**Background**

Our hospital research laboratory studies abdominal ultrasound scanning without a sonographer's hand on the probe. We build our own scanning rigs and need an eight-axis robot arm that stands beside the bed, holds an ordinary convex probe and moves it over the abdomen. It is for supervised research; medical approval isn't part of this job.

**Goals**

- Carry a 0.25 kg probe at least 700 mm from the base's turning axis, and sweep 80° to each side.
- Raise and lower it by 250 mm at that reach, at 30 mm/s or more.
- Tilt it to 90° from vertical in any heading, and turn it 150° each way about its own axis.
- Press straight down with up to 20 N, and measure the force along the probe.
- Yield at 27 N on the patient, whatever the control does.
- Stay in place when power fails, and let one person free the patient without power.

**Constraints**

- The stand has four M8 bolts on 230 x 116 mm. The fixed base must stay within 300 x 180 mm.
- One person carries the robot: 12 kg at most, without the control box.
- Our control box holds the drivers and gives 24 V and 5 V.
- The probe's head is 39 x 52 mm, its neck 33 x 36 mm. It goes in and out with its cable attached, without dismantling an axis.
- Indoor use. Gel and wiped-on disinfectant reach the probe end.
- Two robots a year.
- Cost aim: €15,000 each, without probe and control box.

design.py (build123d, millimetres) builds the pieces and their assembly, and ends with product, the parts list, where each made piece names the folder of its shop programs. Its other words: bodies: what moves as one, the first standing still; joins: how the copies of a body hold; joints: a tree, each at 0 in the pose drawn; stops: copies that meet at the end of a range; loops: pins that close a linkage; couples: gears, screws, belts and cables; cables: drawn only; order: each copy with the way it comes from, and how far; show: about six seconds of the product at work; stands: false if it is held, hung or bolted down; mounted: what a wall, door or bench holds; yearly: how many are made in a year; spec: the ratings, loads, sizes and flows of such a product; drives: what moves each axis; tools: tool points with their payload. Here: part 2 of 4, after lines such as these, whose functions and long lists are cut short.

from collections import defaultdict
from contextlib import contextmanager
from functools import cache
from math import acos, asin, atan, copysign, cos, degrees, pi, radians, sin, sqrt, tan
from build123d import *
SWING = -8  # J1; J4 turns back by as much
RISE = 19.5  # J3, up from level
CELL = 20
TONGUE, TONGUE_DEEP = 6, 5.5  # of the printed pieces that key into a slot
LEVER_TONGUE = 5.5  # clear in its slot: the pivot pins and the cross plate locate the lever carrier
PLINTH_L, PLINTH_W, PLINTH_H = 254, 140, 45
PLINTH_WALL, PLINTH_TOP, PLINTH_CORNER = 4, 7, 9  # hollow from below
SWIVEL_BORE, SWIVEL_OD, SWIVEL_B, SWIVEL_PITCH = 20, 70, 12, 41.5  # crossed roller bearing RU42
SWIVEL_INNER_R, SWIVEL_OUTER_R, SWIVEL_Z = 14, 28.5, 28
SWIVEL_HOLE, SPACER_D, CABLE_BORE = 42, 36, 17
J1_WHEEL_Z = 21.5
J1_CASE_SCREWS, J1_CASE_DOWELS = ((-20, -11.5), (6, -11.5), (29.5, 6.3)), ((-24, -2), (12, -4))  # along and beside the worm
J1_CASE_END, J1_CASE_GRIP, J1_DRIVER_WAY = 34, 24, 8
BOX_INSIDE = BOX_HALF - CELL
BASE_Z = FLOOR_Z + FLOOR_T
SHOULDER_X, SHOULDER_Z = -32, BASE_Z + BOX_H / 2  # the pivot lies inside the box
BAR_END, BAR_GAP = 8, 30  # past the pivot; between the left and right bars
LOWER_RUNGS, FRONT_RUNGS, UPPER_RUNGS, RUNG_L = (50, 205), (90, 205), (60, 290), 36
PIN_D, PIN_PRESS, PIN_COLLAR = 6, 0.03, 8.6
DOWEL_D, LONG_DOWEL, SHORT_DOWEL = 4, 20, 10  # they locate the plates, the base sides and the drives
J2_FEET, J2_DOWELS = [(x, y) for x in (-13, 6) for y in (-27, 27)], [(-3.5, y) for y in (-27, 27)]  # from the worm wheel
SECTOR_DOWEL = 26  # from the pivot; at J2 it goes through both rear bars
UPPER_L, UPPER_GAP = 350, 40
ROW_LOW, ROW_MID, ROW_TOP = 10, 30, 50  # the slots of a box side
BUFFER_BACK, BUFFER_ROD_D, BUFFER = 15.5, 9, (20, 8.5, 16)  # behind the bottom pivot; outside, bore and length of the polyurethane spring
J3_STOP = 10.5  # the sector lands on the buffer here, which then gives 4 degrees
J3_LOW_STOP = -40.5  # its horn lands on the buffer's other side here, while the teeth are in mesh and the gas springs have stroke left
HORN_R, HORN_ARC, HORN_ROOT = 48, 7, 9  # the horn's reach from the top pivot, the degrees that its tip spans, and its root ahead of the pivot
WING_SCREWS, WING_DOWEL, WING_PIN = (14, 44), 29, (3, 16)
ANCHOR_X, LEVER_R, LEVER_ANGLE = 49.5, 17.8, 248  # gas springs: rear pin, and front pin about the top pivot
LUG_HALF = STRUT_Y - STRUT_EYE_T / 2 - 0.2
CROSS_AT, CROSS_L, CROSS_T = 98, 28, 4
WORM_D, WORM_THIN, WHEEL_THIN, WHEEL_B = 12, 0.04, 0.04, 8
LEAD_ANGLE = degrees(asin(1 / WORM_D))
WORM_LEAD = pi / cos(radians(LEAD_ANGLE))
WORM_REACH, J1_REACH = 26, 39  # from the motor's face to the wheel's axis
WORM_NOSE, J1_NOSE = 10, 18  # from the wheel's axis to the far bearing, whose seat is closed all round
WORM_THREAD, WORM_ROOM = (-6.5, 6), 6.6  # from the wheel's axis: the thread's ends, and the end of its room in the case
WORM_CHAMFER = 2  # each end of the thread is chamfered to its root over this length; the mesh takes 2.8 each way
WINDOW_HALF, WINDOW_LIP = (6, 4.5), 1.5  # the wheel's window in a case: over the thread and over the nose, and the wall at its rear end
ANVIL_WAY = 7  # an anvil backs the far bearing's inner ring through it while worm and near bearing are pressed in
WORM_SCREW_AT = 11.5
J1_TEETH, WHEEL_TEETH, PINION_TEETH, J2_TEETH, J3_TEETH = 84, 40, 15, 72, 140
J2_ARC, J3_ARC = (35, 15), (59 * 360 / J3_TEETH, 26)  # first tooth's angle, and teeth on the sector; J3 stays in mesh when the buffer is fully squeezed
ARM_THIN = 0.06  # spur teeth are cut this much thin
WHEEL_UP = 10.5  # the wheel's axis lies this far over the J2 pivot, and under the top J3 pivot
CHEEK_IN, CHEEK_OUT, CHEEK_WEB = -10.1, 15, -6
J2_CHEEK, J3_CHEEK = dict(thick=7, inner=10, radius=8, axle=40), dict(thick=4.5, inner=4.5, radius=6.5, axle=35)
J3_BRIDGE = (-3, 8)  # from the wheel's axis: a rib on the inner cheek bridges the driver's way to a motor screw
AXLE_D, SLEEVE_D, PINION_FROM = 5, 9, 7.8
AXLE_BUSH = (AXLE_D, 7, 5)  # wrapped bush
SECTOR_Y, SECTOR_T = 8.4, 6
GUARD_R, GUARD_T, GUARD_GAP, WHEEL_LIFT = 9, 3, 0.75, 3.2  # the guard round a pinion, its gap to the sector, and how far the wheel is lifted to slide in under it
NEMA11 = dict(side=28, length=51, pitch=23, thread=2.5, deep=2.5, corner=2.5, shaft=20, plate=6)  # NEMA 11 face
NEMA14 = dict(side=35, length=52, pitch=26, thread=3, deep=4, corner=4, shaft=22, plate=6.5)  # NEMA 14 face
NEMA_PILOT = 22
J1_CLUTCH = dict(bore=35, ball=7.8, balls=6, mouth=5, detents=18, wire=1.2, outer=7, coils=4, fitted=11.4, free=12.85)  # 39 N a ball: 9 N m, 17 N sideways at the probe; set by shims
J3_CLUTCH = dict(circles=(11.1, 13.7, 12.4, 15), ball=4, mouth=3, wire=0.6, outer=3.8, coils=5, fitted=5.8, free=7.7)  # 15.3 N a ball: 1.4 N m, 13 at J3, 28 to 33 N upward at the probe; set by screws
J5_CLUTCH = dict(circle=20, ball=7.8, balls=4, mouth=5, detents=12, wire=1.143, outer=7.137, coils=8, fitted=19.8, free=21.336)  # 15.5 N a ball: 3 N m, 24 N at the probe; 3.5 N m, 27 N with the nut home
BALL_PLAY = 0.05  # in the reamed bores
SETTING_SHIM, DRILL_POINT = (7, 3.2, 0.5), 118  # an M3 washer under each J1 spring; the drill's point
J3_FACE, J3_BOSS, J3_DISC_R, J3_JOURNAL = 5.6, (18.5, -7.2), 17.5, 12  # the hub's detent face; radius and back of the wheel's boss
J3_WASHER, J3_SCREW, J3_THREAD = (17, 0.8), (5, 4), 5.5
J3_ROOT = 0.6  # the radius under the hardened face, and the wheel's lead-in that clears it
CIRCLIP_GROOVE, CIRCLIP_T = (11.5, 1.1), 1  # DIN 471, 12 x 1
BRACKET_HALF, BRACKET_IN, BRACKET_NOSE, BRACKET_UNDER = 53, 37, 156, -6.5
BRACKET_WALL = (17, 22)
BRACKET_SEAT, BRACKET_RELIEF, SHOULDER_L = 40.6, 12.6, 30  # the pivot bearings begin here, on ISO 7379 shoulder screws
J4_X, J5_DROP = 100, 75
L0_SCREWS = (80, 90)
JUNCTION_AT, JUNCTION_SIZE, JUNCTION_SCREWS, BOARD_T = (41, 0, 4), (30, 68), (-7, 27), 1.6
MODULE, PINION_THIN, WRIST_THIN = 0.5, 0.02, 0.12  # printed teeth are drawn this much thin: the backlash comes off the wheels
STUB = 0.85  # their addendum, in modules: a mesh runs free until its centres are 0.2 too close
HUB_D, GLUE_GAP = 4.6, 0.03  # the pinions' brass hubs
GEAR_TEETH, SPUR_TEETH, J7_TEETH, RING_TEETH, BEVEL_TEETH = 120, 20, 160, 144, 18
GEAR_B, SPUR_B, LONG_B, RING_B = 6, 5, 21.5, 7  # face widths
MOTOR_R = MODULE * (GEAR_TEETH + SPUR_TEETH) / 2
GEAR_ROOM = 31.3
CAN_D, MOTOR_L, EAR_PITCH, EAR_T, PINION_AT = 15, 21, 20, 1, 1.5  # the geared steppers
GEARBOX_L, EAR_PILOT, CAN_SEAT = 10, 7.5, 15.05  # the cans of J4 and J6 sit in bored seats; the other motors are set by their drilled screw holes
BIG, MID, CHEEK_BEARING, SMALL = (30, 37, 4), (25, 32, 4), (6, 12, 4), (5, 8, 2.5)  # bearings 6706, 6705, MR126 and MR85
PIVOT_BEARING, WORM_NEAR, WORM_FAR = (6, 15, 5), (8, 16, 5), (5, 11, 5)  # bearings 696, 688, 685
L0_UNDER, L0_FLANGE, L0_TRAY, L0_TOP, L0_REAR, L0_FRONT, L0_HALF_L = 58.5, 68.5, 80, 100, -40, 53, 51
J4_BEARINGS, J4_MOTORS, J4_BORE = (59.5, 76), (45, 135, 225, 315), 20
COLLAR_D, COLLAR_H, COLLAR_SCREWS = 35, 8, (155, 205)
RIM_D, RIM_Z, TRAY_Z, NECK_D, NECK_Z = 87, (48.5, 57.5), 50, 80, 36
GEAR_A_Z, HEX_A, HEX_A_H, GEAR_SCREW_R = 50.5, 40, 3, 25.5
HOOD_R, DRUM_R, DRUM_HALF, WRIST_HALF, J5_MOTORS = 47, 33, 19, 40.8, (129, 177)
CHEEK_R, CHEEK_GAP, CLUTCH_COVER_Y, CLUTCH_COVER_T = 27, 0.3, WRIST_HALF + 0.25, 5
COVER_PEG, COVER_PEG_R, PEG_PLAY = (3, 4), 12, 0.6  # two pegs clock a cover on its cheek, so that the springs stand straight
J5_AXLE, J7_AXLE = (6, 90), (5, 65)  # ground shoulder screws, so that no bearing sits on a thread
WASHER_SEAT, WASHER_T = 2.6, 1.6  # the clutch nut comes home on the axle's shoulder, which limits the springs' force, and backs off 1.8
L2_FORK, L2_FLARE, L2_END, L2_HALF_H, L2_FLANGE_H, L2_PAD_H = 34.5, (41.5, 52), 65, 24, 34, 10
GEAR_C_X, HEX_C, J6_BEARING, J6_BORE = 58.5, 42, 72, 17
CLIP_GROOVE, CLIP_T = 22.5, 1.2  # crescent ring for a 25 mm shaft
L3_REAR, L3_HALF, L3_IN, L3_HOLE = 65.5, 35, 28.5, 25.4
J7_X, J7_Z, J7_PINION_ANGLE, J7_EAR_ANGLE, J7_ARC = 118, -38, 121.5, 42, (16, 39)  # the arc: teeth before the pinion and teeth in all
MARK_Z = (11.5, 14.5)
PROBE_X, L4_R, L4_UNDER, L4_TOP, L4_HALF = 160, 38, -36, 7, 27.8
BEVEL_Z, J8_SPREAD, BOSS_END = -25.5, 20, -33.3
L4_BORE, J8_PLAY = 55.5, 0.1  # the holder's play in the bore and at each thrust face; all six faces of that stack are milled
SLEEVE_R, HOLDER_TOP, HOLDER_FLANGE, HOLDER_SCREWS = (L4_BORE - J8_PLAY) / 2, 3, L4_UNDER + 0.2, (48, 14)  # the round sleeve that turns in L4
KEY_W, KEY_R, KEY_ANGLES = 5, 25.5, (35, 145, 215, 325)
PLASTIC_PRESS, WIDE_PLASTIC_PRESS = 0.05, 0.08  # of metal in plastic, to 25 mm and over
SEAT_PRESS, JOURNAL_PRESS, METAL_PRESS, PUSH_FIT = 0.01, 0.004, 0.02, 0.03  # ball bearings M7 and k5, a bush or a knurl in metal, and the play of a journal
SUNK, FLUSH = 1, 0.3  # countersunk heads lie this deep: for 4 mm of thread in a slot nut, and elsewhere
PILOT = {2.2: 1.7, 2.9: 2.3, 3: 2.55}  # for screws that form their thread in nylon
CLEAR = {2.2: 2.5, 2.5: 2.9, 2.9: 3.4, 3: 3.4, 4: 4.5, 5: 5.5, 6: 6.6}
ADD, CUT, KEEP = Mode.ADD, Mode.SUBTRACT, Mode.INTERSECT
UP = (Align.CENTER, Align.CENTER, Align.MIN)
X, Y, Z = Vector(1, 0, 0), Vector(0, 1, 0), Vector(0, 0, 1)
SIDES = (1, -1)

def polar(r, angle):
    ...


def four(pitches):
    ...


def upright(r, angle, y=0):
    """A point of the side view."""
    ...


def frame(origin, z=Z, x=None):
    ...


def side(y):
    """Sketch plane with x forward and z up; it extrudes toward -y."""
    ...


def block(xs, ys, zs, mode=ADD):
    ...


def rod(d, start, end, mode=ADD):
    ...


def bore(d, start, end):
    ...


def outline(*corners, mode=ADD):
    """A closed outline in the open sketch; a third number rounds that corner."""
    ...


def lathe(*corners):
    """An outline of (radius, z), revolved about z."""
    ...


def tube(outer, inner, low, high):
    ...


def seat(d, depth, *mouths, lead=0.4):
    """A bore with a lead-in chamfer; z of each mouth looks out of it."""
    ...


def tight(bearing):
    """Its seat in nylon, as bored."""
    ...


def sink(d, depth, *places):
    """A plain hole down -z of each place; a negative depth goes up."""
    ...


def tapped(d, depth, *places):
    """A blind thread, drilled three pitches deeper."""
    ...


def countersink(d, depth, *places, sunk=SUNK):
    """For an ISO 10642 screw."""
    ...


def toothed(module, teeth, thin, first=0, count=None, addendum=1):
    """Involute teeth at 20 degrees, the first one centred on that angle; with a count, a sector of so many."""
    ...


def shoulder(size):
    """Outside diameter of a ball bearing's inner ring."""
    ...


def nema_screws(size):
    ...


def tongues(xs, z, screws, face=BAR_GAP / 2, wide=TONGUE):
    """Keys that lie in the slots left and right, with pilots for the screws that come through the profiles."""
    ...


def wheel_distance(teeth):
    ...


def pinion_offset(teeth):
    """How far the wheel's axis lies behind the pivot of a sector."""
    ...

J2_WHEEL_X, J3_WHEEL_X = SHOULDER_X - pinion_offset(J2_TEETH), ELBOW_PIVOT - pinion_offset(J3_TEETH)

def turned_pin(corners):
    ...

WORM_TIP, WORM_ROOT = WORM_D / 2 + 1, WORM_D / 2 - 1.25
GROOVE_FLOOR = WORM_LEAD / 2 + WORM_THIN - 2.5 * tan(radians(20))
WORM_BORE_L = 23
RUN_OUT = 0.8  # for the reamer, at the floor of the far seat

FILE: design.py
def worm_outline(reach, beyond):
    """(radius, z) from the motor's end; z = 0 is the motor's face."""
    near, far, relief = (WORM_NEAR[0] + JOURNAL_PRESS) / 2, (WORM_FAR[0] + JOURNAL_PRESS) / 2, WORM_ROOT - 0.1
    start, end, nose, hub = reach + WORM_THREAD[0], reach + WORM_THREAD[1], reach + beyond, 2 + WORM_NEAR[2]
    return [(near - 0.3, 2), (near, 2.3), (near, hub), (5.2, hub), (5.2, hub + 0.6), (6, hub + 1.4), (6, 14.5), (relief, 14.5), (relief, start), (WORM_TIP, start + WORM_CHAMFER),
            (WORM_TIP, end - WORM_CHAMFER), (relief, end), (3.4, end), (3.4, nose), (far, nose), (far, nose + WORM_FAR[2] - 0.3), (far - 0.3, nose + WORM_FAR[2])]


def worm(reach, beyond):
    """Single start, right hand; a groove is centred on +x at the wheel's axis."""
    first, flank = reach - 3 * WORM_LEAD, (WORM_TIP + 0.3 - WORM_ROOT) * tan(radians(20))
    with BuildSketch(Plane.XZ) as gap:
        outline(*[(WORM_ROOT, first + s * GROOVE_FLOOR / 2) for s in SIDES], *[(WORM_TIP + 0.3, first - s * (GROOVE_FLOOR / 2 + flank)) for s in SIDES])
    turn = Solid.sweep(gap.sketch.face(), Wire([Edge.make_helix(WORM_LEAD, WORM_LEAD, WORM_D / 2, center=(0, 0, first))]), is_frenet=True)
    with BuildPart() as part:
        add(turned_pin(worm_outline(reach, beyond)))
        for k in range(6):
            with Locations((0, 0, k * WORM_LEAD)):
                add(turn, mode=CUT, clean=False)
        bore(5, (0, 0, 0), (0, 0, WORM_BORE_L))
        bore(3, (0, 0, WORM_SCREW_AT), (-WORM_TIP, 0, WORM_SCREW_AT))
    return part.part


@cache
def make_worm():
    return worm(WORM_REACH, WORM_NOSE)


def make_long_worm():
    return worm(J1_REACH, J1_NOSE)


def helical_wheel(teeth):
    """A tooth is centred on +x in the middle plane. Hobbed straight through, without a throat, and run in with its worm"""
    module = WORM_LEAD / pi
    twist = degrees(WHEEL_B * tan(radians(LEAD_ANGLE)) / (module * teeth / 2))
    return Solid.extrude_linear_with_rotation(Pos(0, 0, -WHEEL_B / 2) * toothed(module, teeth, WHEEL_THIN, -twist / 2), (0, 0, 0), (0, 0, WHEEL_B), twist)


def ball_lift(clutch):
    """From the mouth of a detent to the middle of the ball in it."""
    return sqrt(clutch["ball"] ** 2 - clutch["mouth"] ** 2) / 2


def spring_lift(clutch):
    """From the middle of a ball to the end of the spring that sits on it."""
    return sqrt(clutch["ball"] ** 2 - (clutch["outer"] - 2 * clutch["wire"]) ** 2) / 2


def mouth_radius(clutch):
    return sqrt(clutch["bore"] ** 2 - clutch["mouth"] ** 2 / 4)


def ball_radius(clutch):
    return mouth_radius(clutch) - ball_lift(clutch)


def spring_radius(clutch):
    return ball_radius(clutch) - spring_lift(clutch) - clutch["fitted"]


def detent_corners(clutch):
    """The grooves round a bore; their flanks lie at 45 degrees."""
    edge, half, count = mouth_radius(clutch), clutch["mouth"] / 2, clutch["detents"]
    groove = [(edge - 0.5, -half - 0.5), (edge + half / 2, -half / 2), (edge + half / 2, half / 2), (edge - 0.5, half + 0.5)]
    return [tuple(Vector(corner).rotate(Axis.Z, 360 / count * k))[:2] for k in range(count) for corner in groove]


J1_LEAD_IN = 1.5  # pushes the balls home as the wheel goes on


def make_j1_wheel():
    r = J1_CLUTCH["bore"]
    with BuildPart() as wheel:
        add(helical_wheel(J1_TEETH))
        seat(2 * r, WHEEL_B, (0, 0, WHEEL_B / 2), lead=J1_LEAD_IN)
        with BuildSketch():
            outline(*detent_corners(J1_CLUTCH))
        extrude(amount=WHEEL_B, both=True, mode=CUT)
    return wheel.part


PLAIN_HUB = (20, PINION_FROM)


def make_j2_wheel():
    with BuildPart() as wheel:
        add(helical_wheel(WHEEL_TEETH))
        rod(PLAIN_HUB[0], (0, 0, 0), (0, 0, PLAIN_HUB[1]))
        Hole(SLEEVE_D / 2)
    return wheel.part


J1_HUB_UNDER, J1_HUB_TOP, J1_RETAINER_T, WHEEL_SIDE, J1_FLANGE_R = -5.5, SWIVEL_Z - J1_WHEEL_Z, 3, WHEEL_B / 2 + 0.05, 38.5
J1_HUB_R, J1_BALL_BORE, J1_RETAINER_BORE = J1_CLUTCH["bore"] - 0.02, J1_CLUTCH["ball"] + BALL_PLAY, 19.5
J1_HUB_HOLES = [polar(SWIVEL_INNER_R, 30 + 60 * k) for k in range(6)]
POINT_SLOPE = tan(radians(90 - DRILL_POINT / 2))
J1_BORE_TIP = spring_radius(J1_CLUTCH) - SETTING_SHIM[2] - POINT_SLOPE * SETTING_SHIM[0] / 2  # the shim sits in the drill's cone


def j1_hub_outline():
    """(radius, z) from the underside to the pilot's end."""
    r, top, pilot = J1_HUB_R, J1_HUB_TOP, (SWIVEL_BORE - PUSH_FIT) / 2
    return [(r - 0.6, J1_HUB_UNDER), (r, J1_HUB_UNDER + 0.6), (r, WHEEL_SIDE), (J1_FLANGE_R, WHEEL_SIDE), (J1_FLANGE_R, top - 0.6), (SPACER_D / 2, top - 0.6),
            (SPACER_D / 2, top), (pilot, top), (pilot, top + 2.6), (pilot - 0.4, top + 3)]


def make_j1_hub():
    r = J1_BALL_BORE / 2
    with BuildPart() as hub:
        add(turned_pin(j1_hub_outline()))
        Hole(CABLE_BORE / 2)
        with PolarLocations(0, J1_CLUTCH["balls"]):
            with Locations(frame((J1_BORE_TIP, 0, 0), X)):
                add(lathe((0, 0), (r, POINT_SLOPE * r), (r, J1_HUB_R), (0, J1_HUB_R)), mode=CUT)
        with Locations(*J1_HUB_HOLES):
            Hole(CLEAR[3] / 2)
    return hub.part


J1_RETAINER_Z, J1_RIM_R = J1_HUB_UNDER - J1_RETAINER_T, J1_CLUTCH["bore"] + 0.2


def make_j1_retainer():
    """Its rim carries the wheel; the screws' heads lie sunk, for the cables pass under them."""
    hole = J1_RETAINER_BORE / 2
    with BuildPart() as disc:
        add(lathe((hole, J1_RETAINER_Z), (J1_FLANGE_R, J1_RETAINER_Z), (J1_FLANGE_R, -WHEEL_SIDE), (J1_RIM_R, -WHEEL_SIDE), (J1_RIM_R, J1_HUB_UNDER), (hole, J1_HUB_UNDER)))
        countersink(3, J1_RETAINER_T, *[frame((x, y, J1_RETAINER_Z), -Z) for x, y in J1_HUB_HOLES], sunk=FLUSH)
    return disc.part


# Each J3 ball has a circle of its own, so a tripped clutch stays free for a whole turn: 39 degrees of the arm, 230 mm at the probe.
J3_SPOTS = [polar(r, 90 * k) for k, r in enumerate(J3_CLUTCH["circles"])]
J3_BALL_Z = J3_FACE - ball_lift(J3_CLUTCH)
J3_SPRING_Z = J3_BALL_Z - spring_lift(J3_CLUTCH) - J3_CLUTCH["fitted"]
J3_BOSS_FRONT, J3_CLIP_Z = J3_FACE - 0.2, J3_BOSS[1] - J3_WASHER[1]
PINION_ENDS, PINION_BORE = (CHEEK_IN + 0.2, CHEEK_OUT - 0.2), AXLE_BUSH[1]


def make_j3_wheel():
    """It turns on the hub's sleeve, and carries the balls, their springs and their setting screws."""
    with BuildPart() as wheel:
        add(helical_wheel(WHEEL_TEETH))
        rod(2 * J3_BOSS[0], (0, 0, J3_BOSS[1]), (0, 0, J3_BOSS_FRONT))
        seat(J3_JOURNAL, J3_BOSS_FRONT - J3_BOSS[1], Pos(0, 0, J3_BOSS_FRONT), lead=J3_ROOT)
        with Locations(*J3_SPOTS):
            Hole((J3_CLUTCH["ball"] + BALL_PLAY) / 2)
        tapped(J3_SCREW[0], J3_THREAD, *[frame((x, y, J3_BOSS[1]), -Z) for x, y in J3_SPOTS])
    return wheel.part


def j3_hub_outline():
    """(radius, z) from the sleeve's end."""
    r = (J3_JOURNAL - 2 * PUSH_FIT) / 2
    return [(r - 0.2, PINION_ENDS[0]), (r, PINION_ENDS[0] + 0.2), (r, J3_FACE, J3_ROOT), (J3_DISC_R, J3_FACE), (J3_DISC_R, PINION_FROM)]


def make_j3_hub():
    """A sleeve with the hardened detent disc; pressed on the pinion's knurl."""
    with BuildPart() as hub:
        add(turned_pin(j3_hub_outline()))
        Hole(SLEEVE_D / 2)
        add(tube(J3_JOURNAL + 1, CIRCLIP_GROOVE[0], J3_CLIP_Z - CIRCLIP_GROOVE[1], J3_CLIP_Z), mode=CUT)
        sink(J3_CLUTCH["mouth"], J3_FACE - PINION_FROM, *[(x, y, J3_FACE) for x, y in J3_SPOTS])
    return hub.part


def make_j3_retainer():
    """The thrust washer between wheel and circlip."""
    return tube(J3_WASHER[0], J3_JOURNAL, 0, J3_WASHER[1])


def sleeve_outline():
    """Knurled between the bushes only, so that the hub doesn't squeeze them."""
    r, lead = (SLEEVE_D + METAL_PRESS) / 2, SLEEVE_D / 2 - 0.1
    return [(lead - 0.3, PINION_ENDS[0]), (lead, PINION_ENDS[0] + 0.3), (lead, -WHEEL_B / 2 - 0.6), (r, -WHEEL_B / 2), (r, PINION_FROM)]


@cache
def make_drive_pinion():
    """It turns on a bush at each end."""
    with BuildPart() as pinion:
        with BuildSketch(Plane.XY.offset(PINION_FROM)):
            add(toothed(1, PINION_TEETH, ARM_THIN))
        extrude(amount=PINION_ENDS[1] - PINION_FROM)
        add(turned_pin(sleeve_outline()))
        Hole(PINION_BORE / 2)
    return pinion.part


def worm_frame(teeth, reach):
    """The motor's face in its drive's frame; x looks at the wheel."""
    return frame((-reach, 0, -wheel_distance(teeth)), X, Z)


def worm_barrel(teeth, reach, beyond, motor):
    """Motor plate and barrel."""
    half, nose, waist = motor["side"] / 2, reach + beyond, reach + WORM_ROOM + 0.4
    with Locations(worm_frame(teeth, reach)):
        block((-half, half), (-half, half), (0, motor["plate"]))
        add(lathe((0, 0), (11, 0), (11, reach - 9), (9.2, waist), (7.8, waist + 2), (7.8, nose + WORM_FAR[2] + 2.5), (0, nose + WORM_FAR[2] + 2.5)))


def worm_bores(teeth, reach, beyond, motor, roll=0):
    """Seats, the wheel's window, and room for worm, screws and driver."""
    nose, near, wide, far = reach + beyond, 2 + WORM_NEAR[2], tight(WORM_NEAR) / 2, tight(WORM_FAR) / 2
    end, room = nose + WORM_FAR[2], reach + WORM_ROOM
    lip = reach - sqrt((teeth / 2 + 2) ** 2 - (wheel_distance(teeth) - WORM_TIP - 0.5 - WINDOW_LIP) ** 2)
    with Locations(worm_frame(teeth, reach)):
        add(lathe((0, 0), (NEMA_PILOT / 2 + 0.5, 0), (NEMA_PILOT / 2 + 0.1, 0.4), (NEMA_PILOT / 2 + 0.1, 2.2), (wide + 0.3, 2.2), (wide, 2.5), (wide, near),
                  (WORM_TIP + 0.5, near), (WORM_TIP + 0.5, room), (far + 0.4, room), (far + 0.4, nose - 0.4), (far, nose), (far, end - RUN_OUT), (far + 0.3, end - RUN_OUT), (far + 0.3, end),
                  (4.3, end), (4.3, end + 3), (0, end + 3)), mode=CUT)
        for half, front in zip(WINDOW_HALF, (room, nose - 0.4)):
            block((0, WORM_D), (-half, half), (lip, front), CUT)
        heads = [(x, y, motor["plate"]) for x, y in nema_screws(motor)]
        sink(CLEAR[motor["thread"]], motor["plate"], *heads)
        sink(2 * motor["thread"] + 0.2, -reach - 30, *heads)
        bore(4, (0, 0, WORM_SCREW_AT), (*polar(-30, roll), WORM_SCREW_AT))


def cheek_corners(size, foot):
    return [(-WORM_REACH, foot), (-WORM_REACH, -8), polar(size["radius"] - 0.1, 118), polar(size["radius"] - 0.1, 9), (9, foot)]


def case_cheeks(size, outer):
    """The cheeks that carry the axle; outer: the corners of the pinion's one. Below the wheel, a web ties the other to the barrel."""
    inner = cheek_corners(size, -wheel_distance(WHEEL_TEETH) - 4)
    for start, end, corners in ((CHEEK_WEB, CHEEK_IN - size["inner"], inner), (CHEEK_OUT + size["thick"], CHEEK_OUT, outer)):
        with BuildSketch(side(start)) as cheek:
            outline(*corners)
            Circle(size["radius"])
        extrude(cheek.sketch, amount=start - end)


def axle_span(size):
    return CHEEK_OUT - CHEEK_IN + size["thick"] + size["inner"]


def wheel_room(size):
    bore(WHEEL_TEETH + 4, (0, CHEEK_IN, 0), (0, CHEEK_OUT, 0))
    block((-WHEEL_TEETH / 2 - 2, 30), (CHEEK_IN, CHEEK_OUT), (0, 30), CUT)
    seat(AXLE_D - PLASTIC_PRESS, axle_span(size), frame((0, CHEEK_OUT + size["thick"], 0), Y))


def nip_guard(cheek):
    """A hood round the pinion, open toward the sector; it grows from the cheek with these corners."""
    inner, outer = GUARD_R, GUARD_R + GUARD_T
    with BuildSketch(side(SECTOR_Y - 0.2)) as hood:
        for r, mode in ((outer, ADD), (inner, CUT)):
            outline((outer, -r), (outer, r + WHEEL_LIFT), (-r, r + WHEEL_LIFT, r), (-r, -r, r), mode=mode)
    extrude(hood.sketch, amount=-SECTOR_T - 0.4)
    with BuildSketch(side(SECTOR_Y - 0.2)) as root:
        add(hood.sketch_local)
        outline(*cheek, mode=KEEP)
    extrude(root.sketch, amount=SECTOR_Y - 0.2 - CHEEK_OUT)


def sector_room(teeth, up):
    centre = Vector(pinion_offset(teeth), 0, up)
    bore(teeth + 2 + 2 * GUARD_GAP, centre + (SECTOR_Y - 0.5) * Y, centre + CHEEK_OUT * Y)


J1_CEILING, J1_DOWEL_BORE = J1_WHEEL_Z - PLINTH_H + PLINTH_TOP, 8
J1_DOWEL_MOUTHS = [(x, J1_CEILING, z - wheel_distance(J1_TEETH)) for x, z in J1_CASE_DOWELS]


def make_j1_case():
    drop, ceiling = wheel_distance(J1_TEETH), J1_CEILING
    with BuildPart() as case:
        worm_barrel(J1_TEETH, J1_REACH, J1_NOSE, NEMA14)
        block((-J1_REACH, J1_CASE_END), (ceiling, 11), (-drop - NEMA14["side"] / 2, -drop + 9.5))
        block((-J1_REACH, J1_CASE_END), (ceiling, -30), (-drop - 20, -drop + 20), CUT)
        block((NEMA14["plate"] - J1_REACH, J1_CASE_END), (ceiling, ceiling + 7), (-drop - 20, -drop - 9.5), CUT)
        bore(J1_TEETH + 4.5, (0, -20, 0), (0, 20, 0))
        worm_bores(J1_TEETH, J1_REACH, J1_NOSE, NEMA14, J1_WORM_ROLL)
        bore(ANVIL_WAY, (J1_NOSE, 0, -drop), (J1_CASE_END, 0, -drop))
        for y, z in nema_screws(NEMA14):
            bore(J1_DRIVER_WAY, (NEMA14["plate"] - J1_REACH, y, z - drop), (J1_CASE_END, y, z - drop))
        heads = [frame((x, ceiling + J1_CASE_GRIP, z - drop), Y, Z) for x, z in J1_CASE_SCREWS]
        sink(CLEAR[3], J1_CASE_GRIP, *heads)
        sink(6.2, -10, *heads)
        with Locations(heads[-1]):  # this recess is open to the corner
            block((-3.1, 10), (-3.1, 10), (0, 10), CUT)
        sink(DOWEL_D - PLASTIC_PRESS, J1_DOWEL_BORE, *[frame(mouth, -Y) for mouth in J1_DOWEL_MOUTHS])
    return case.part


J1_WORM_ROLL = -SWING * J1_TEETH
J2_FLOOR, J2_FOOT_T, J2_WASHER = BASE_Z - SHOULDER_Z - WHEEL_UP, 11.2, (9, 4.3, 0.8)


def make_j2_case():
    thick, cheek = J2_CHEEK["thick"], cheek_corners(J2_CHEEK, J2_FLOOR)
    with BuildPart() as case:
        worm_barrel(WHEEL_TEETH, WORM_REACH, WORM_NOSE, NEMA14)
        case_cheeks(J2_CHEEK, cheek)
        block((-WORM_REACH, 11), (-32, 32), (J2_FLOOR, J2_FLOOR + J2_FOOT_T))
        block((-WORM_REACH, NEMA14["plate"] - WORM_REACH), (-CHEEK_OUT - thick, CHEEK_OUT + thick), (J2_FLOOR, -8))
        block((-WORM_REACH, 9), (CHEEK_IN - J2_CHEEK["inner"], CHEEK_WEB), (J2_FLOOR, -WORM_REACH))
        wheel_room(J2_CHEEK)
        nip_guard(cheek)
        sector_room(J2_TEETH, -WHEEL_UP)
        worm_bores(WHEEL_TEETH, WORM_REACH, WORM_NOSE, NEMA14)
        with Locations((0, 0, NEMA14["pitch"] / 2 - wheel_distance(WHEEL_TEETH))):  # the driver's way is open along the inner cheek
            block((NEMA14["plate"] - WORM_REACH, 11), (-NEMA14["pitch"] / 2, CHEEK_IN + 0.5), (-2.5, 2.5), CUT)
        sink(CLEAR[4], -J2_FOOT_T, *[(x, y, J2_FLOOR) for x, y in J2_FEET])
        sink(DOWEL_D - PLASTIC_PRESS, -J2_FOOT_T, *[(x, y, J2_FLOOR) for x, y in J2_DOWELS])
    return case.part


WING_ROW, WING_BORE = ROW_MID - ROW_TOP + WHEEL_UP, 10
WING_MOUTHS = [(WING_DOWEL - J3_WHEEL_X, s * (BOX_INSIDE + TONGUE_DEEP), WING_ROW) for s in SIDES]


def make_j3_case():
    """Its wings tie the sides of the elbow box together, and its lug anchors the gas springs."""
    row, anchor, lug, cheek = WING_ROW, ANCHOR_X - J3_WHEEL_X, LUG_HALF, CHEEK_IN - J3_CHEEK["inner"]
    wing, top, lip = (8 - J3_WHEEL_X, -WORM_REACH), row + 6, GUARD_R + GUARD_T + WHEEL_LIFT
    outer = [(-46, top), (-46, row), (-4, row), (5, -4), (5, lip), (-8, lip), (-24, J3_CHEEK["radius"])]
    with BuildPart() as case:
        block(wing, (-BOX_INSIDE, BOX_INSIDE), (row - 3.5, top))
        block(wing, (-BAR_GAP / 2, BAR_GAP / 2), (row - 4, row - 2), CUT)  # over the motor
        tongues(wing, row, [x - J3_WHEEL_X for x in WING_SCREWS], BOX_INSIDE)
        with BuildSketch(side(10)):
            outline((anchor - 32, top), (anchor - 3.5, WHEEL_UP + 6), (anchor + 6, WHEEL_UP), (anchor + 6, top))
        extrude(amount=20)
        rod(14, (anchor, -lug, WHEEL_UP), (anchor, lug, WHEEL_UP))
        worm_barrel(WHEEL_TEETH, WORM_REACH, WORM_NOSE, NEMA11)
        block((-WORM_REACH, NEMA11["plate"] - WORM_REACH), (-NEMA11["side"] / 2, NEMA11["side"] / 2), (row - 4, top))
        case_cheeks(J3_CHEEK, outer)
        block(J3_BRIDGE, (cheek - 3.5, cheek), (-24, -6))
        with Locations((0, 0, NEMA11["pitch"] / 2 - wheel_distance(WHEEL_TEETH))):  # behind the bridge, where a rear bar passes, the driver's way is open to both sides
            block((NEMA11["plate"] - WORM_REACH, J3_BRIDGE[0]), (cheek, -NEMA11["pitch"] / 2), (-2, 2), CUT)
        wheel_room(J3_CHEEK)
        nip_guard(outer)
        sector_room(J3_TEETH, WHEEL_UP)
        worm_bores(WHEEL_TEETH, WORM_REACH, WORM_NOSE, NEMA11)
        seat(PIN_D + 0.2, 2 * lug, frame((anchor, lug, WHEEL_UP), Y))
        sink(WING_PIN[0] - PLASTIC_PRESS, WING_BORE, *[frame(mouth, s * Y) for mouth, s in zip(WING_MOUTHS, SIDES)])
    return case.part

def j2_sector_blank():
    """Before its teeth are cut: the rim ends in the middle of a gap on each side."""
    step = 360 / J2_TEETH
    start, end, tip = J2_ARC[0] - step / 2, J2_ARC[0] + (J2_ARC[1] - 0.5) * step, J2_TEETH / 2 + 1
    with BuildSketch() as blank:
        outline(polar(tip + 20, start), polar(tip + 20, end), polar(tip - 5, end), (-8, 2), (-8, -8, 5), (SECTOR_DOWEL + 7, -8, 4), polar(tip - 3, 12), polar(tip - 5, start))
        Circle(tip, mode=KEEP)
    return blank.sketch


def make_j2_sector():
    with BuildPart() as sector:
        with BuildSketch():
            add(toothed(1, J2_TEETH, ARM_THIN))
            add(j2_sector_blank(), mode=KEEP)
        extrude(amount=SECTOR_T)
        sink(PIN_D, -SECTOR_T, (0, 0), (SECTOR_DOWEL, 0))
    return sector.part


def make_sector_carrier():
    """The rung between the rear bars that holds the J2 sector."""
    half, end = BAR_GAP / 2, LOWER_RUNGS[0] + RUNG_L / 2
    with BuildPart() as carrier:
        with BuildSketch(side(half)):
            outline((-BAR_END, -16, 3), (end, -19, 2), (end, 19, 2), (40, 19), (20, 12), (-BAR_END, 12, 3))
        extrude(amount=BAR_GAP)
        block((-BAR_END, 37), (SECTOR_Y, half), (-20, 20), CUT)
        with BuildSketch(side(half)):  # the pinion's guard passes here
            outline((36, 4), (49, 21), (36, 21))
        extrude(amount=half - SECTOR_Y + 0.8, mode=CUT)
        for angle in (40, 55, 70):  # the worm wheel passes here
            bore(WHEEL_TEETH + 5, upright((J2_TEETH + PINION_TEETH) / 2, angle, CHEEK_IN - 0.5), upright((J2_TEETH + PINION_TEETH) / 2, angle, SECTOR_Y))
        for z in (-CELL / 2, CELL / 2):
            tongues((43, end), z, LOWER_RUNGS[:1])
        seat(PIN_D, BAR_GAP, frame((0, -half, 0), -Y))
        seat(PIN_D - PLASTIC_PRESS, BAR_GAP, frame((SECTOR_DOWEL, SECTOR_Y, 0), Y))
    return carrier.part


LEVER_AT = polar(LEVER_R, LEVER_ANGLE)
J3_SECTOR_PINS = [(0, 0), (SECTOR_DOWEL, 0), LEVER_AT]
BUFFER_R = sqrt(BUFFER[0] ** 2 - BUFFER[1] ** 2 + BUFFER_ROD_D**2) / 2  # as stretched over its rod
BUFFER_ARM = sqrt(BUFFER_BACK**2 + UPPER_GAP**2)
STOP_FACE = 270 - degrees(atan(BUFFER_BACK / UPPER_GAP) + asin(BUFFER_R / BUFFER_ARM)) - RISE - J3_STOP  # the sector's radial face that lands on the buffer
HORN_FACE = 270 - degrees(atan(BUFFER_BACK / UPPER_GAP) - asin(BUFFER_R / BUFFER_ARM)) - RISE - J3_LOW_STOP  # and the horn's


def j3_sector_blank():
    step, (x, z) = 360 / J3_TEETH, LEVER_AT
    start, end, tip, bay = J3_ARC[0] - step / 2, J3_ARC[0] + (J3_ARC[1] - 0.5) * step, J3_TEETH / 2 + 1, BUFFER_R + 3
    with BuildSketch() as blank:
        outline(polar(tip + 20, start), polar(tip + 20, end), (*polar(BUFFER_ARM + bay + 2, end), 2), (*polar(BUFFER_ARM + bay - 3, STOP_FACE), 4), (*polar(BUFFER_ARM - bay - 2, STOP_FACE), 4),
                (x + 3, z - 11), (*polar(BUFFER_ARM - bay + 2, HORN_FACE), 6), (*polar(HORN_R, HORN_FACE), 2), (*polar(HORN_R, HORN_FACE + HORN_ARC), 2), (HORN_ROOT, -9, 4),
                (SECTOR_DOWEL + 7, -9, 4), (SECTOR_DOWEL + 7, 9, 4), (0, 9), polar(tip - 5, start))
        Circle(tip, mode=KEEP)
    return blank.sketch


def make_j3_sector():
    with BuildPart() as sector:
        with BuildSketch():
            add(toothed(1, J3_TEETH, ARM_THIN))
            add(j3_sector_blank(), mode=KEEP)
        extrude(amount=SECTOR_T)
        sink(PIN_D, -SECTOR_T, *J3_SECTOR_PINS)
    return sector.part


def make_lever_carrier():
    """The arm between the top bars that holds the J3 sector and the gas springs' pin."""
    half, end, (x, z) = BAR_GAP / 2, CROSS_AT + CROSS_L / 2, LEVER_AT
    with BuildPart() as carrier:
        with BuildSketch(side(half)):
            outline((-9, 9, 4), (CROSS_AT - CROSS_L / 2, 9), (CROSS_AT - CROSS_L / 2, 10), (end, 10), (end, -9, 2), (4, -9), (x + 4.5, z - 3), (x - 5.5, z))
        extrude(amount=BAR_GAP)
        rod(11.6, (x, -LUG_HALF, z), (x, half, z))
        block((-30, 37), (SECTOR_Y, half), (-30, 20), CUT)
        with BuildSketch():
            with Locations((62, 0)):
                SlotOverall(34, 12)
        extrude(amount=10, both=True, mode=CUT)
        tongues((39, end), 0, UPPER_RUNGS[:1], wide=LEVER_TONGUE)
        seat(PIN_D, BAR_GAP, frame((0, -half, 0), -Y))
        seat(PIN_D - PLASTIC_PRESS, 2 * LUG_HALF, *[frame((a, SECTOR_Y, b), Y) for a, b in J3_SECTOR_PINS[1:]])
        sink(PILOT[2.9], 11, (CROSS_AT, 0, 10))
    return carrier.part


def spring(clutch):
    return tube(clutch["outer"], clutch["outer"] - 2 * clutch["wire"], 0, clutch["fitted"])


@cache
def make_j1_spring():
    return spring(J1_CLUTCH)


@cache
def make_j3_spring():
    return spring(J3_CLUTCH)


@cache
def make_j5_spring():
    return spring(J5_CLUTCH)


# ================================================================ wrist bracket
L0_HOLES = four(L0_SCREWS)
L0_GRIP, TIE_GRIP = 13, 12
JUNCTION_HOLES = [(JUNCTION_SCREWS[0], s * JUNCTION_SCREWS[1]) for s in SIDES]


def make_wrist_bracket():
    floor = BRACKET_UNDER + 5
    with BuildPart() as bracket:
        with BuildSketch(side(BRACKET_HALF)):
            outline((-13, -14, 12), (6, -14.5, 20), (33, BRACKET_UNDER, 30), (BRACKET_NOSE, BRACKET_UNDER, 3), (BRACKET_NOSE, 18, 4), (41, 31.5, 20), (6.5, 57.5, 14), (-13, 53, 12))
        extrude(amount=2 * BRACKET_HALF)
        with BuildSketch(side(BRACKET_IN)):  # leaves a wall and a floor between the cheeks
            outline((-20, -20), (BRACKET_WALL[0], -20), (BRACKET_WALL[0], 30), (BRACKET_WALL[1], 30), (BRACKET_WALL[1], floor, 3), (J4_X + L0_REAR - 0.3, floor),
                    (J4_X + L0_REAR - 0.3, -20), (BRACKET_NOSE + 5, -20), (BRACKET_NOSE + 5, 65), (-20, 65))
        extrude(amount=2 * BRACKET_IN, mode=CUT)
        with BuildSketch(Plane.YZ.offset(BRACKET_WALL[0])):
            with Locations((0, 8)):
                RectangleRounded(34, 15, 4)  # passes the trunk's plug
        extrude(amount=BRACKET_WALL[1] - BRACKET_WALL[0] + 3, mode=CUT)
        for s in SIDES:
            mouths = [frame((0, s * BRACKET_HALF, z), s * Y) for z in (0, UPPER_GAP)]
            seat(tight(PIVOT_BEARING), BRACKET_HALF - BRACKET_SEAT, *mouths)
            sink(BRACKET_RELIEF, BRACKET_HALF - BRACKET_IN, *mouths)
            head = frame((0, s * (BRACKET_IN + TIE_GRIP), UPPER_GAP / 2), s * Y)
            sink(CLEAR[3], TIE_GRIP, head)
            sink(6, -10, head)
        heads = [(J4_X + x, y, BRACKET_UNDER + L0_GRIP) for x, y in L0_HOLES]
        sink(CLEAR[4], L0_GRIP, *heads)
        sink(7.6, -40, *heads)
        with Locations(*[(JUNCTION_AT[0] + x, y, JUNCTION_AT[2]) for x, y in JUNCTION_HOLES]):
            rod(7, (0, 0, 0), (0, 0, floor - JUNCTION_AT[2]))
            bore(PILOT[2.9], (0, 0, 0), (0, 0, -9))
        block((JUNCTION_AT[0] + 11.5, JUNCTION_AT[0] + 14.5), (-30, 30), (floor, JUNCTION_AT[2]))  # bears the board's front edge
    return bracket.part


def make_junction_board():
    with BuildPart() as board:
        Box(*JUNCTION_SIZE, BOARD_T, align=UP)
        sink(3.2, -BOARD_T, *JUNCTION_HOLES)
    return board.part


# ================================================================ wrist motors and gears
def motor_frame(origin, shaft, terminals):
    return frame(origin, shaft, Vector(terminals).cross(Vector(shaft)))


J7_PINION = upright(MODULE * (J7_TEETH + SPUR_TEETH) / 2, J7_PINION_ANGLE) + Vector(J7_X, 0, J7_Z)
J7_RIB = LONG_B / 2 + PINION_AT
RING_R = MODULE * RING_TEETH / 2
BOSS_R = RING_R - RING_B - J8_PLAY / 2
J4_PLACES = [motor_frame((*polar(MOTOR_R, a), L0_UNDER - EAR_T), -Z, polar(-1, a)) for a in J4_MOTORS]
J5_PLACES = [motor_frame(upright(MOTOR_R, a, s * (DRUM_HALF + 1)), -s * Y, upright(1, a)) for s in SIDES for a in J5_MOTORS]
J6_PLACES = [motor_frame((GEAR_C_X - 1, s * MOTOR_R, 0), X, -s * Y) for s in SIDES]
J7_PLACES = [motor_frame(J7_PINION + s * J7_RIB * Y, -s * Y, upright(1, J7_EAR_ANGLE + 90)) for s in SIDES]
J8_PLACES = [motor_frame(Vector(*polar(RING_R + PINION_AT, 180 - s * J8_SPREAD), BEVEL_Z) + PROBE_X * X, polar(1, -s * J8_SPREAD), Z) for s in SIDES]


def ear_screws(can_first):
    """Screw heads in a motor's frame: on its face if it goes in can first, else behind its ears."""
    return [frame((s * EAR_PITCH / 2, 0, 0 if can_first else -EAR_T), Z if can_first else -Z) for s in SIDES]


def motor_pockets(places, can_first, depth):
    wide, end = CAN_D / 2 + 0.5, -depth - EAR_T * can_first
    with BuildPart() as room:
        block((-4.6, 4.6), (0, 10.2), (end, 9 * can_first))
        with BuildSketch(Plane.XY.offset(-EAR_T if can_first else end)):
            SlotCenterToCenter(EAR_PITCH, 5.2)
        extrude(amount=10 if can_first else depth)
        if can_first:
            add(lathe((0, end), (CAN_SEAT / 2, end), (CAN_SEAT / 2, -GEARBOX_L - 1), (wide, -GEARBOX_L - 0.5), (wide, 9), (0, 9)))
        else:
            add(lathe((0, end), (wide, end), (wide, 0), (6.1, 0), (6.1, 8), (0, 8)))
    with Locations(*places):
        add(room.part, mode=CUT)
        sink(PILOT[2.2], EAR_PILOT, *ear_screws(can_first))


def flatted_section():
    """Takes a 3 mm motor shaft with its flat at +y."""
    with BuildSketch() as hole:
        Circle((3 + GLUE_GAP) / 2)
        with Locations((0, 1 + GLUE_GAP / 2)):
            Rectangle(4, 1, align=(Align.CENTER, Align.MIN), mode=CUT)
    return hole.sketch


def pinion_hub_outline():
    """(radius, z) from the end that goes into the pinion first."""
    r, end = (HUB_D + PLASTIC_PRESS) / 2, PINION_AT + SPUR_B
    return [(r - 0.2, end), (r, end - 0.3), (r, PINION_AT)]


@cache
def make_pinion_hub():
    """Knurled for the nylon, and bonded on the motor's shaft."""
    with BuildPart() as hub:
        add(turned_pin(pinion_hub_outline()))
        extrude(flatted_section(), amount=PINION_AT + SPUR_B, mode=CUT)
    return hub.part


def spur_pinion(face):
    """A gap is centred on +y and -y."""
    with BuildPart() as pinion:
        with BuildSketch(Plane.XY.offset(PINION_AT)):
            add(toothed(MODULE, SPUR_TEETH, PINION_THIN, 180 / SPUR_TEETH, addendum=STUB))
        extrude(amount=face)
        Hole(HUB_D / 2)
    return pinion.part


@cache
def make_spur_pinion():
    return spur_pinion(SPUR_B)


def make_long_pinion():
    return spur_pinion(LONG_B)


@cache
def make_bevel_pinion():
    """Its teeth run to a point on the probe's axis."""
    with BuildPart() as pinion:
        ends = [Pos(0, 0, PINION_AT + z) * toothed(MODULE * (1 - z / RING_R), BEVEL_TEETH, PINION_THIN * (1 - z / RING_R), addendum=STUB) for z in (0, SPUR_B)]
        add(Solid.make_loft([end.outer_wire() for end in ends], ruled=True))
        Hole(HUB_D / 2)
    return pinion.part


def make_bevel_ring():
    """Origin on the probe's axis, at the height of J5. Pressed against the boss of L4, it still has backlash."""
    pitch, inner, flank = MODULE * BEVEL_TEETH / 2, (RING_R - RING_B) / RING_R, tan(radians(20))
    half, under = (pi * MODULE / 2 - WRIST_THIN) / 2, HOLDER_FLANGE
    corners = [(s * (half - h * flank), h - pitch) for s, h in ((1, -1.45 * MODULE), (1, STUB * MODULE), (-1, STUB * MODULE), (-1, -1.45 * MODULE))]
    ends = [Wire.make_polygon([(f * RING_R, f * y, BEVEL_Z + f * z) for y, z in corners]) for f in (inner + 0.003, 0.998)]
    root, web = pitch + 1.25 * MODULE, BOSS_END - J8_PLAY
    with BuildPart() as ring:
        add(lathe((SLEEVE_R + 0.2, under), (RING_R, under), (RING_R, BEVEL_Z - root), (inner * RING_R, BEVEL_Z - inner * root), (inner * RING_R, web), (SLEEVE_R + 0.2, web)))
        with Locations(*[Rot(0, 0, a) for a in KEY_ANGLES]):
            block((KEY_R + 0.2, SLEEVE_R + 0.5), (0.1 - KEY_W / 2, KEY_W / 2 - 0.1), (under, web))
        with PolarLocations(0, RING_TEETH):
            add(Solid.make_loft(ends, ruled=True), clean=False)
    return ring.part


GEAR_WEB_D = 58


def gear_rim():
    """The teeth of gears A, B and C, round a web."""
    with BuildSketch() as teeth:
        add(toothed(MODULE, GEAR_TEETH, WRIST_THIN, addendum=STUB))
        Circle(GEAR_WEB_D / 2, mode=CUT)
    extrude(teeth.sketch, amount=GEAR_B)


def hexagon(across, plane, height, mode=ADD):
    with BuildSketch(plane) as shape:
        RegularPolygon(across / 2, 6, major_radius=False)
    extrude(shape.sketch, amount=height, mode=mode)


GEAR_GRIP = 3.5  # under the heads of the screws in gears A and C
GEAR_A_SCREWS = [polar(GEAR_SCREW_R, 30 + 60 * k) for k in range(6)]
GEAR_C_SCREWS = [polar(GEAR_SCREW_R, 90 + 120 * k) for k in range(3)]


def make_gear_a():
    top = J4_BEARINGS[0] - GEAR_A_Z
    with BuildPart() as gear:
        rod(GEAR_WEB_D, (0, 0, 0), (0, 0, GEAR_B))
        add(lathe((0, 0), (18, 0), (18, top - 1.6), (shoulder(BIG) / 2, top - 0.6), (shoulder(BIG) / 2, top), (0, top)))
        Hole(BIG[0] / 2 + 0.1)
        hexagon(HEX_A + 0.2, Plane.XY, HEX_A_H + 0.2, CUT)
        heads = [(x, y, GEAR_GRIP) for x, y in GEAR_A_SCREWS]
        sink(CLEAR[2.2], GEAR_GRIP, *heads)
        sink(4.8, -GEAR_B, *heads)
        gear_rim()
    return gear.part


@cache
def make_gear_b():
    """Detents in the face at z = 6, hub below z = 0."""
    mouth, hub = J5_CLUTCH["mouth"] / 2, (BIG[0] - PUSH_FIT) / 2  # a push fit: the clutch springs hold it against its bearing
    with BuildPart() as gear:
        rod(GEAR_WEB_D, (0, 0, 0), (0, 0, GEAR_B))
        add(lathe((0, 0), (shoulder(BIG) / 2, 0), (shoulder(BIG) / 2, -0.5), (hub, -0.5), (hub, -0.1 - BIG[2]), (hub - 0.4, -0.5 - BIG[2]), (0, -0.5 - BIG[2])))
        Hole(7.6)
        with PolarLocations(J5_CLUTCH["circle"], J5_CLUTCH["detents"]):
            add(lathe((0, 0), (mouth - 1, 0), (mouth - 1, GEAR_B - 1), (mouth, GEAR_B), (0, GEAR_B)), mode=CUT)
        gear_rim()
    return gear.part


def make_gear_c():
    face, end = L3_REAR - GEAR_C_X, J6_BEARING - GEAR_C_X
    with BuildPart() as gear:
        rod(GEAR_WEB_D, (0, 0, 0), (0, 0, face))
        hexagon(HEX_C, Plane.XY, end)
        add(lathe((0, 0), (tight(BIG) / 2 + 0.4, 0), (tight(BIG) / 2, 0.4), (tight(BIG) / 2, BIG[2]), (17, BIG[2]), (17, face), (14.6, face + 2), (14.6, end), (0, end)), mode=CUT)
        heads = [(x, y, face - GEAR_GRIP) for x, y in GEAR_C_SCREWS]
        sink(CLEAR[2.2], -GEAR_GRIP, *heads)
        sink(4.8, GEAR_B, *heads)
        gear_rim()
    return gear.part


# ================================================================ wrist links
def make_l0_housing():
    half, low, high = BRACKET_IN - 0.2, *J4_BEARINGS
    with BuildPart() as housing:
        block((-L0_HALF_L, L0_HALF_L), (-BRACKET_HALF, BRACKET_HALF), (L0_UNDER, L0_FLANGE))
        with BuildSketch(Plane.XY.offset(L0_UNDER)):
            outline((L0_REAR, -half), (L0_FRONT, -half, 2), (L0_FRONT, half, 2), (L0_REAR, half))
        extrude(amount=L0_TOP - L0_UNDER)
        with BuildSketch(Plane.XY.offset(L0_UNDER)):  # meets the pointer of L1 when J4 is at home
            outline(polar(HOOD_R - 2, 45), polar(HOOD_R + 4, 42), polar(HOOD_R + 4, 48))
        extrude(amount=RIM_Z[0] - L0_UNDER)
        with BuildSketch(Plane.XY.offset(L0_TRAY)):  # the tray for the leads, open to the rear
            outline((L0_REAR, 3 - half), (L0_FRONT - 5, 3 - half, 6), (L0_FRONT - 5, half - 3, 6), (L0_REAR, half - 3))
        extrude(amount=L0_TOP - L0_TRAY, mode=CUT)
        with BuildSketch(Plane.XY.offset(L0_UNDER + 4)):
            with Locations((42, 0)):
                RectangleRounded(12, 40, 5)
        extrude(amount=L0_TRAY - L0_UNDER, mode=CUT)
        seat(tight(BIG), low + BIG[2] - L0_UNDER, frame((0, 0, L0_UNDER), -Z))
        seat(tight(BIG), L0_TRAY - high, (0, 0, L0_TRAY))
        Hole(17)
        motor_pockets(J4_PLACES, True, L0_TRAY - L0_UNDER)
        sink(5, 9, *[(x, y, L0_FLANGE) for x, y in L0_HOLES])
        sink(3, 5, *[frame((L0_FRONT, y, z), X) for y in (-20, 0, 20) for z in (L0_TRAY + 5, L0_TOP - 6)])  # the probe's cable is tied here, with a loop for the wrist's turns
    return housing.part


COLLAR_Z = J4_BEARINGS[1] + BIG[2]
COLLAR_HEADS = [frame((*polar(COLLAR_D / 2 - 0.5, a), COLLAR_Z + COLLAR_H / 2 + 0.5), polar(1, a)) for a in COLLAR_SCREWS]


def make_shaft_collar():
    r, top = BIG[0] / 2 + 0.1, COLLAR_Z + COLLAR_H
    with BuildPart() as collar:
        add(lathe((r, COLLAR_Z), (shoulder(BIG) / 2, COLLAR_Z), (COLLAR_D / 2, COLLAR_Z + 1.2), (COLLAR_D / 2, top), (r, top)))
        sink(CLEAR[2.2], 4, *COLLAR_HEADS)
        sink(4.6, -2, *COLLAR_HEADS)
    return collar.part


GEAR_B_Y = DRUM_HALF - GEAR_B


def make_l1_link():
    """Shaft, tray, neck, and the drum with its motor hood."""
    top, tip, bearing, shaft, room = COLLAR_Z + COLLAR_H, polar(HOOD_R, 49), GEAR_B_Y - 0.5, (BIG[0] - PUSH_FIT) / 2, tight(BIG) / 2
    with BuildPart() as link:
        with BuildSketch(side(WRIST_HALF)):
            outline((tip[0] + 8, tip[1] + 1.1), (tip[0] + 8, 50), (-50, 50), (-50, -10.5), polar(DRUM_R, 232), (0, 0), polar(GEAR_ROOM - 1, 99))
        extrude(amount=2 * WRIST_HALF)
        with Locations(frame((0, 0, 0), Y)):
            add(lathe((0, -WRIST_HALF), (HOOD_R - 1, -WRIST_HALF), (HOOD_R, 1 - WRIST_HALF), (HOOD_R, WRIST_HALF - 1), (HOOD_R - 1, WRIST_HALF), (0, WRIST_HALF)), mode=KEEP)
        with BuildSketch(side(DRUM_HALF)):
            Circle(DRUM_R)
            outline((0, 0), polar(DRUM_R, 46), (tip[0] + 3, NECK_Z + 1), (0, NECK_Z + 1))
        extrude(amount=2 * DRUM_HALF)
        add(lathe((0, NECK_Z), (NECK_D / 2, NECK_Z), (NECK_D / 2, RIM_Z[0]), (RIM_D / 2, RIM_Z[0]), (RIM_D / 2, RIM_Z[1]), (RIM_D / 2 - 2.2, RIM_Z[1]), (RIM_D / 2 - 2.2, TRAY_Z), (28.5, TRAY_Z),
                  (28.5, GEAR_A_Z), (shaft, GEAR_A_Z), (shaft, top - 0.6), (shaft - 0.6, top), (0, top)))
        with BuildSketch(Plane.XY.offset(NECK_Z)):  # behind, the neck runs down to the hood
            Circle(NECK_D / 2)
            Rectangle(NECK_D, NECK_D, align=(Align.MAX, Align.CENTER), mode=KEEP)
        extrude(amount=-12)
        with BuildSketch(Plane.XY.offset(RIM_Z[0] - 6)):  # the pointer by which J4 is homed
            outline(polar(NECK_D / 2 - 1, 39), polar(HOOD_R, 45), polar(NECK_D / 2 - 1, 51))
        extrude(amount=4)
        hexagon(HEX_A, Plane.XY.offset(GEAR_A_Z), HEX_A_H)
        for s in SIDES:
            with Locations(frame((0, 0, 0), s * Y, X)):  # gear room and bearing seat, round the axle's boss
                add(lathe((7, bearing - BIG[2] - 0.7), (17, bearing - BIG[2] - 0.7), (17, bearing - BIG[2]), (room, bearing - BIG[2]), (room, bearing - 0.4), (room + 0.4, bearing),
                          (GEAR_ROOM, bearing), (GEAR_ROOM, WRIST_HALF), (0, WRIST_HALF), (0, DRUM_HALF - 0.5), (7, DRUM_HALF - 0.5)), mode=CUT)
            sink(2.5, 5, frame((-7, s * WRIST_HALF, 35.5), s * Y))
        motor_pockets(J5_PLACES, False, WRIST_HALF - DRUM_HALF)
        with BuildSketch(side(WRIST_HALF)):  # the leads' window behind the motors
            Circle(45.2)
            Circle(39.3, mode=CUT)
            outline((0, 0), polar(60, J5_MOTORS[0] - 5), polar(60, J5_MOTORS[1] + 5), mode=KEEP)
        extrude(amount=2 * WRIST_HALF, mode=CUT)
        for y in (WRIST_HALF, -DRUM_HALF - 1):  # room for the ears of two motors
            with BuildSketch(side(y)):
                add(ring_part(MOTOR_R - 1, 41, J5_MOTORS[0] + 6, J5_MOTORS[1] - 6))
            extrude(amount=WRIST_HALF - DRUM_HALF - 1, mode=CUT)
        with BuildSketch(side(6)):  # the leads' way from the shaft to the window and to L2
            outline((-9, 40), (9, 40), (13, 24, 4), (40, 12), (40, -40), (0, -40), (0, 0), polar(43, 166), polar(43, 140), (-14, 30, 4))
            Circle(7, mode=CUT)
        extrude(amount=12, mode=CUT)
        seat(J4_BORE, top - 28, (0, 0, top), lead=1.5)
        seat(J5_AXLE[0], 2 * DRUM_HALF, frame((0, 0.5 - DRUM_HALF, 0), -Y))
        sink(PILOT[2.2], 8, *[(x, y, GEAR_A_Z) for x, y in GEAR_A_SCREWS])
        sink(PILOT[2.2], 9, *COLLAR_HEADS)
    return link.part


def eight_sided(half_w, half_h, flat_w, flat_h):
    quarter = [(half_w, flat_h), (flat_w, half_h)]
    half = quarter + [(-y, z) for y, z in quarter[::-1]]
    outline(*half, *[(y, -z) for y, z in half[::-1]])


CLIP_X = J6_BEARING + MID[2]
BALL_SPOTS = [polar(J5_CLUTCH["circle"], 360 / J5_CLUTCH["balls"] * k) for k in range(J5_CLUTCH["balls"])]


def make_l2_link():
    """The clutch fork, with the J6 motors' pockets and the hollow J6 shaft."""
    floor, inside, end = GEAR_C_X - 1 - EAR_T, DRUM_HALF + CHEEK_GAP, CLIP_X + 3.5
    big, mid = (BIG[0] - PUSH_FIT) / 2, (MID[0] - PUSH_FIT) / 2
    arm, flange = (WRIST_HALF, L2_HALF_H, WRIST_HALF - 5, L2_HALF_H - 4), (WRIST_HALF, L2_FLANGE_H, 20, 17)
    with BuildPart() as link:
        for x, size in ((0, arm), (L2_FLARE[0], arm), (L2_FLARE[1], flange), (L2_END, flange)):
            with BuildSketch(Plane.YZ.offset(x)):
                eight_sided(*size)
        loft(ruled=True)
        rod(2 * CHEEK_R, (0, -WRIST_HALF, 0), (0, WRIST_HALF, 0))
        with BuildSketch(Plane.XY):  # pads over the motors
            half = [(CHEEK_R + 1.5, WRIST_HALF - 1), (CHEEK_R + 7, WRIST_HALF + 4), (L2_END, WRIST_HALF + 4)]
            outline(*half, *[(x, -y) for x, y in half[::-1]])
        extrude(amount=L2_PAD_H, both=True)
        block((L2_END - 4, L2_END), (-WRIST_HALF - 4.8, -WRIST_HALF), MARK_Z)  # meets the mark of L3 when J6 is at home
        block((-CHEEK_R, L2_FORK), (-inside, inside), (-CHEEK_R, CHEEK_R), CUT)
        bore(2 * GEAR_ROOM, (floor, 0, 0), (L2_END, 0, 0))
        motor_pockets(J6_PLACES, True, MOTOR_L - 0.5)
        with Locations(frame((0, 0, 0), X)):
            add(lathe((0, floor), (shoulder(BIG) / 2, floor), (shoulder(BIG) / 2, GEAR_C_X), (big, GEAR_C_X), (big, GEAR_C_X + BIG[2]), (shoulder(MID) / 2, GEAR_C_X + BIG[2] + 2.5),
                      (shoulder(MID) / 2, J6_BEARING), (mid, J6_BEARING), (mid, CLIP_X), (CLIP_GROOVE / 2, CLIP_X), (CLIP_GROOVE / 2, CLIP_X + CLIP_T + 0.1),
                      (mid, CLIP_X + CLIP_T + 0.1), (mid, end - 0.5), (mid - 0.5, end), (0, end)))
        seat(J6_BORE, end - L2_FORK, frame((L2_FORK, 0, 0), -X), lead=2)
        with BuildSketch(side(MOTOR_R - 6)):  # the motors' leads cross here
            with Locations((45, 0)):
                SlotOverall(16, 7)
        extrude(amount=2 * MOTOR_R - 12, mode=CUT)
        for s in SIDES:
            seat(tight(CHEEK_BEARING), CHEEK_BEARING[2], frame((0, s * WRIST_HALF, 0), s * Y))
            seat(J5_CLUTCH["ball"] + BALL_PLAY, WRIST_HALF - inside, *[frame((x, s * WRIST_HALF, z), s * Y) for x, z in BALL_SPOTS])
            seat(COVER_PEG[0] + PEG_PLAY, COVER_PEG[1] + PEG_PLAY, *[frame((t * COVER_PEG_R, s * WRIST_HALF, 0), s * Y) for t in SIDES])
        bore(9.5, (0, -WRIST_HALF, 0), (0, WRIST_HALF, 0))
    return link.part


J5_BALL_Y = DRUM_HALF + ball_lift(J5_CLUTCH)
J5_SPRING_Y = J5_BALL_Y + spring_lift(J5_CLUTCH)
J5_BOLT_Y = CLUTCH_COVER_Y + WASHER_SEAT + WASHER_T


@cache
def make_clutch_cover():
    with BuildPart() as cover:
        add(lathe((3.2, 0), (CHEEK_R, 0), (CHEEK_R, CLUTCH_COVER_T - 0.8), (CHEEK_R - 0.8, CLUTCH_COVER_T), (6.3, CLUTCH_COVER_T), (6.3, WASHER_SEAT), (3.2, WASHER_SEAT)))
        seat(J5_CLUTCH["outer"] + 0.4, J5_SPRING_Y + J5_CLUTCH["fitted"] - CLUTCH_COVER_Y, *[frame((x, y, 0), -Z) for x, y in BALL_SPOTS])
        seat(4.6, CLUTCH_COVER_T, *[(x, y, CLUTCH_COVER_T) for x, y in BALL_SPOTS], lead=0.5)
        for s in SIDES:
            rod(COVER_PEG[0], (s * COVER_PEG_R, 0, 0), (s * COVER_PEG_R, 0, -COVER_PEG[1]))
    return cover.part
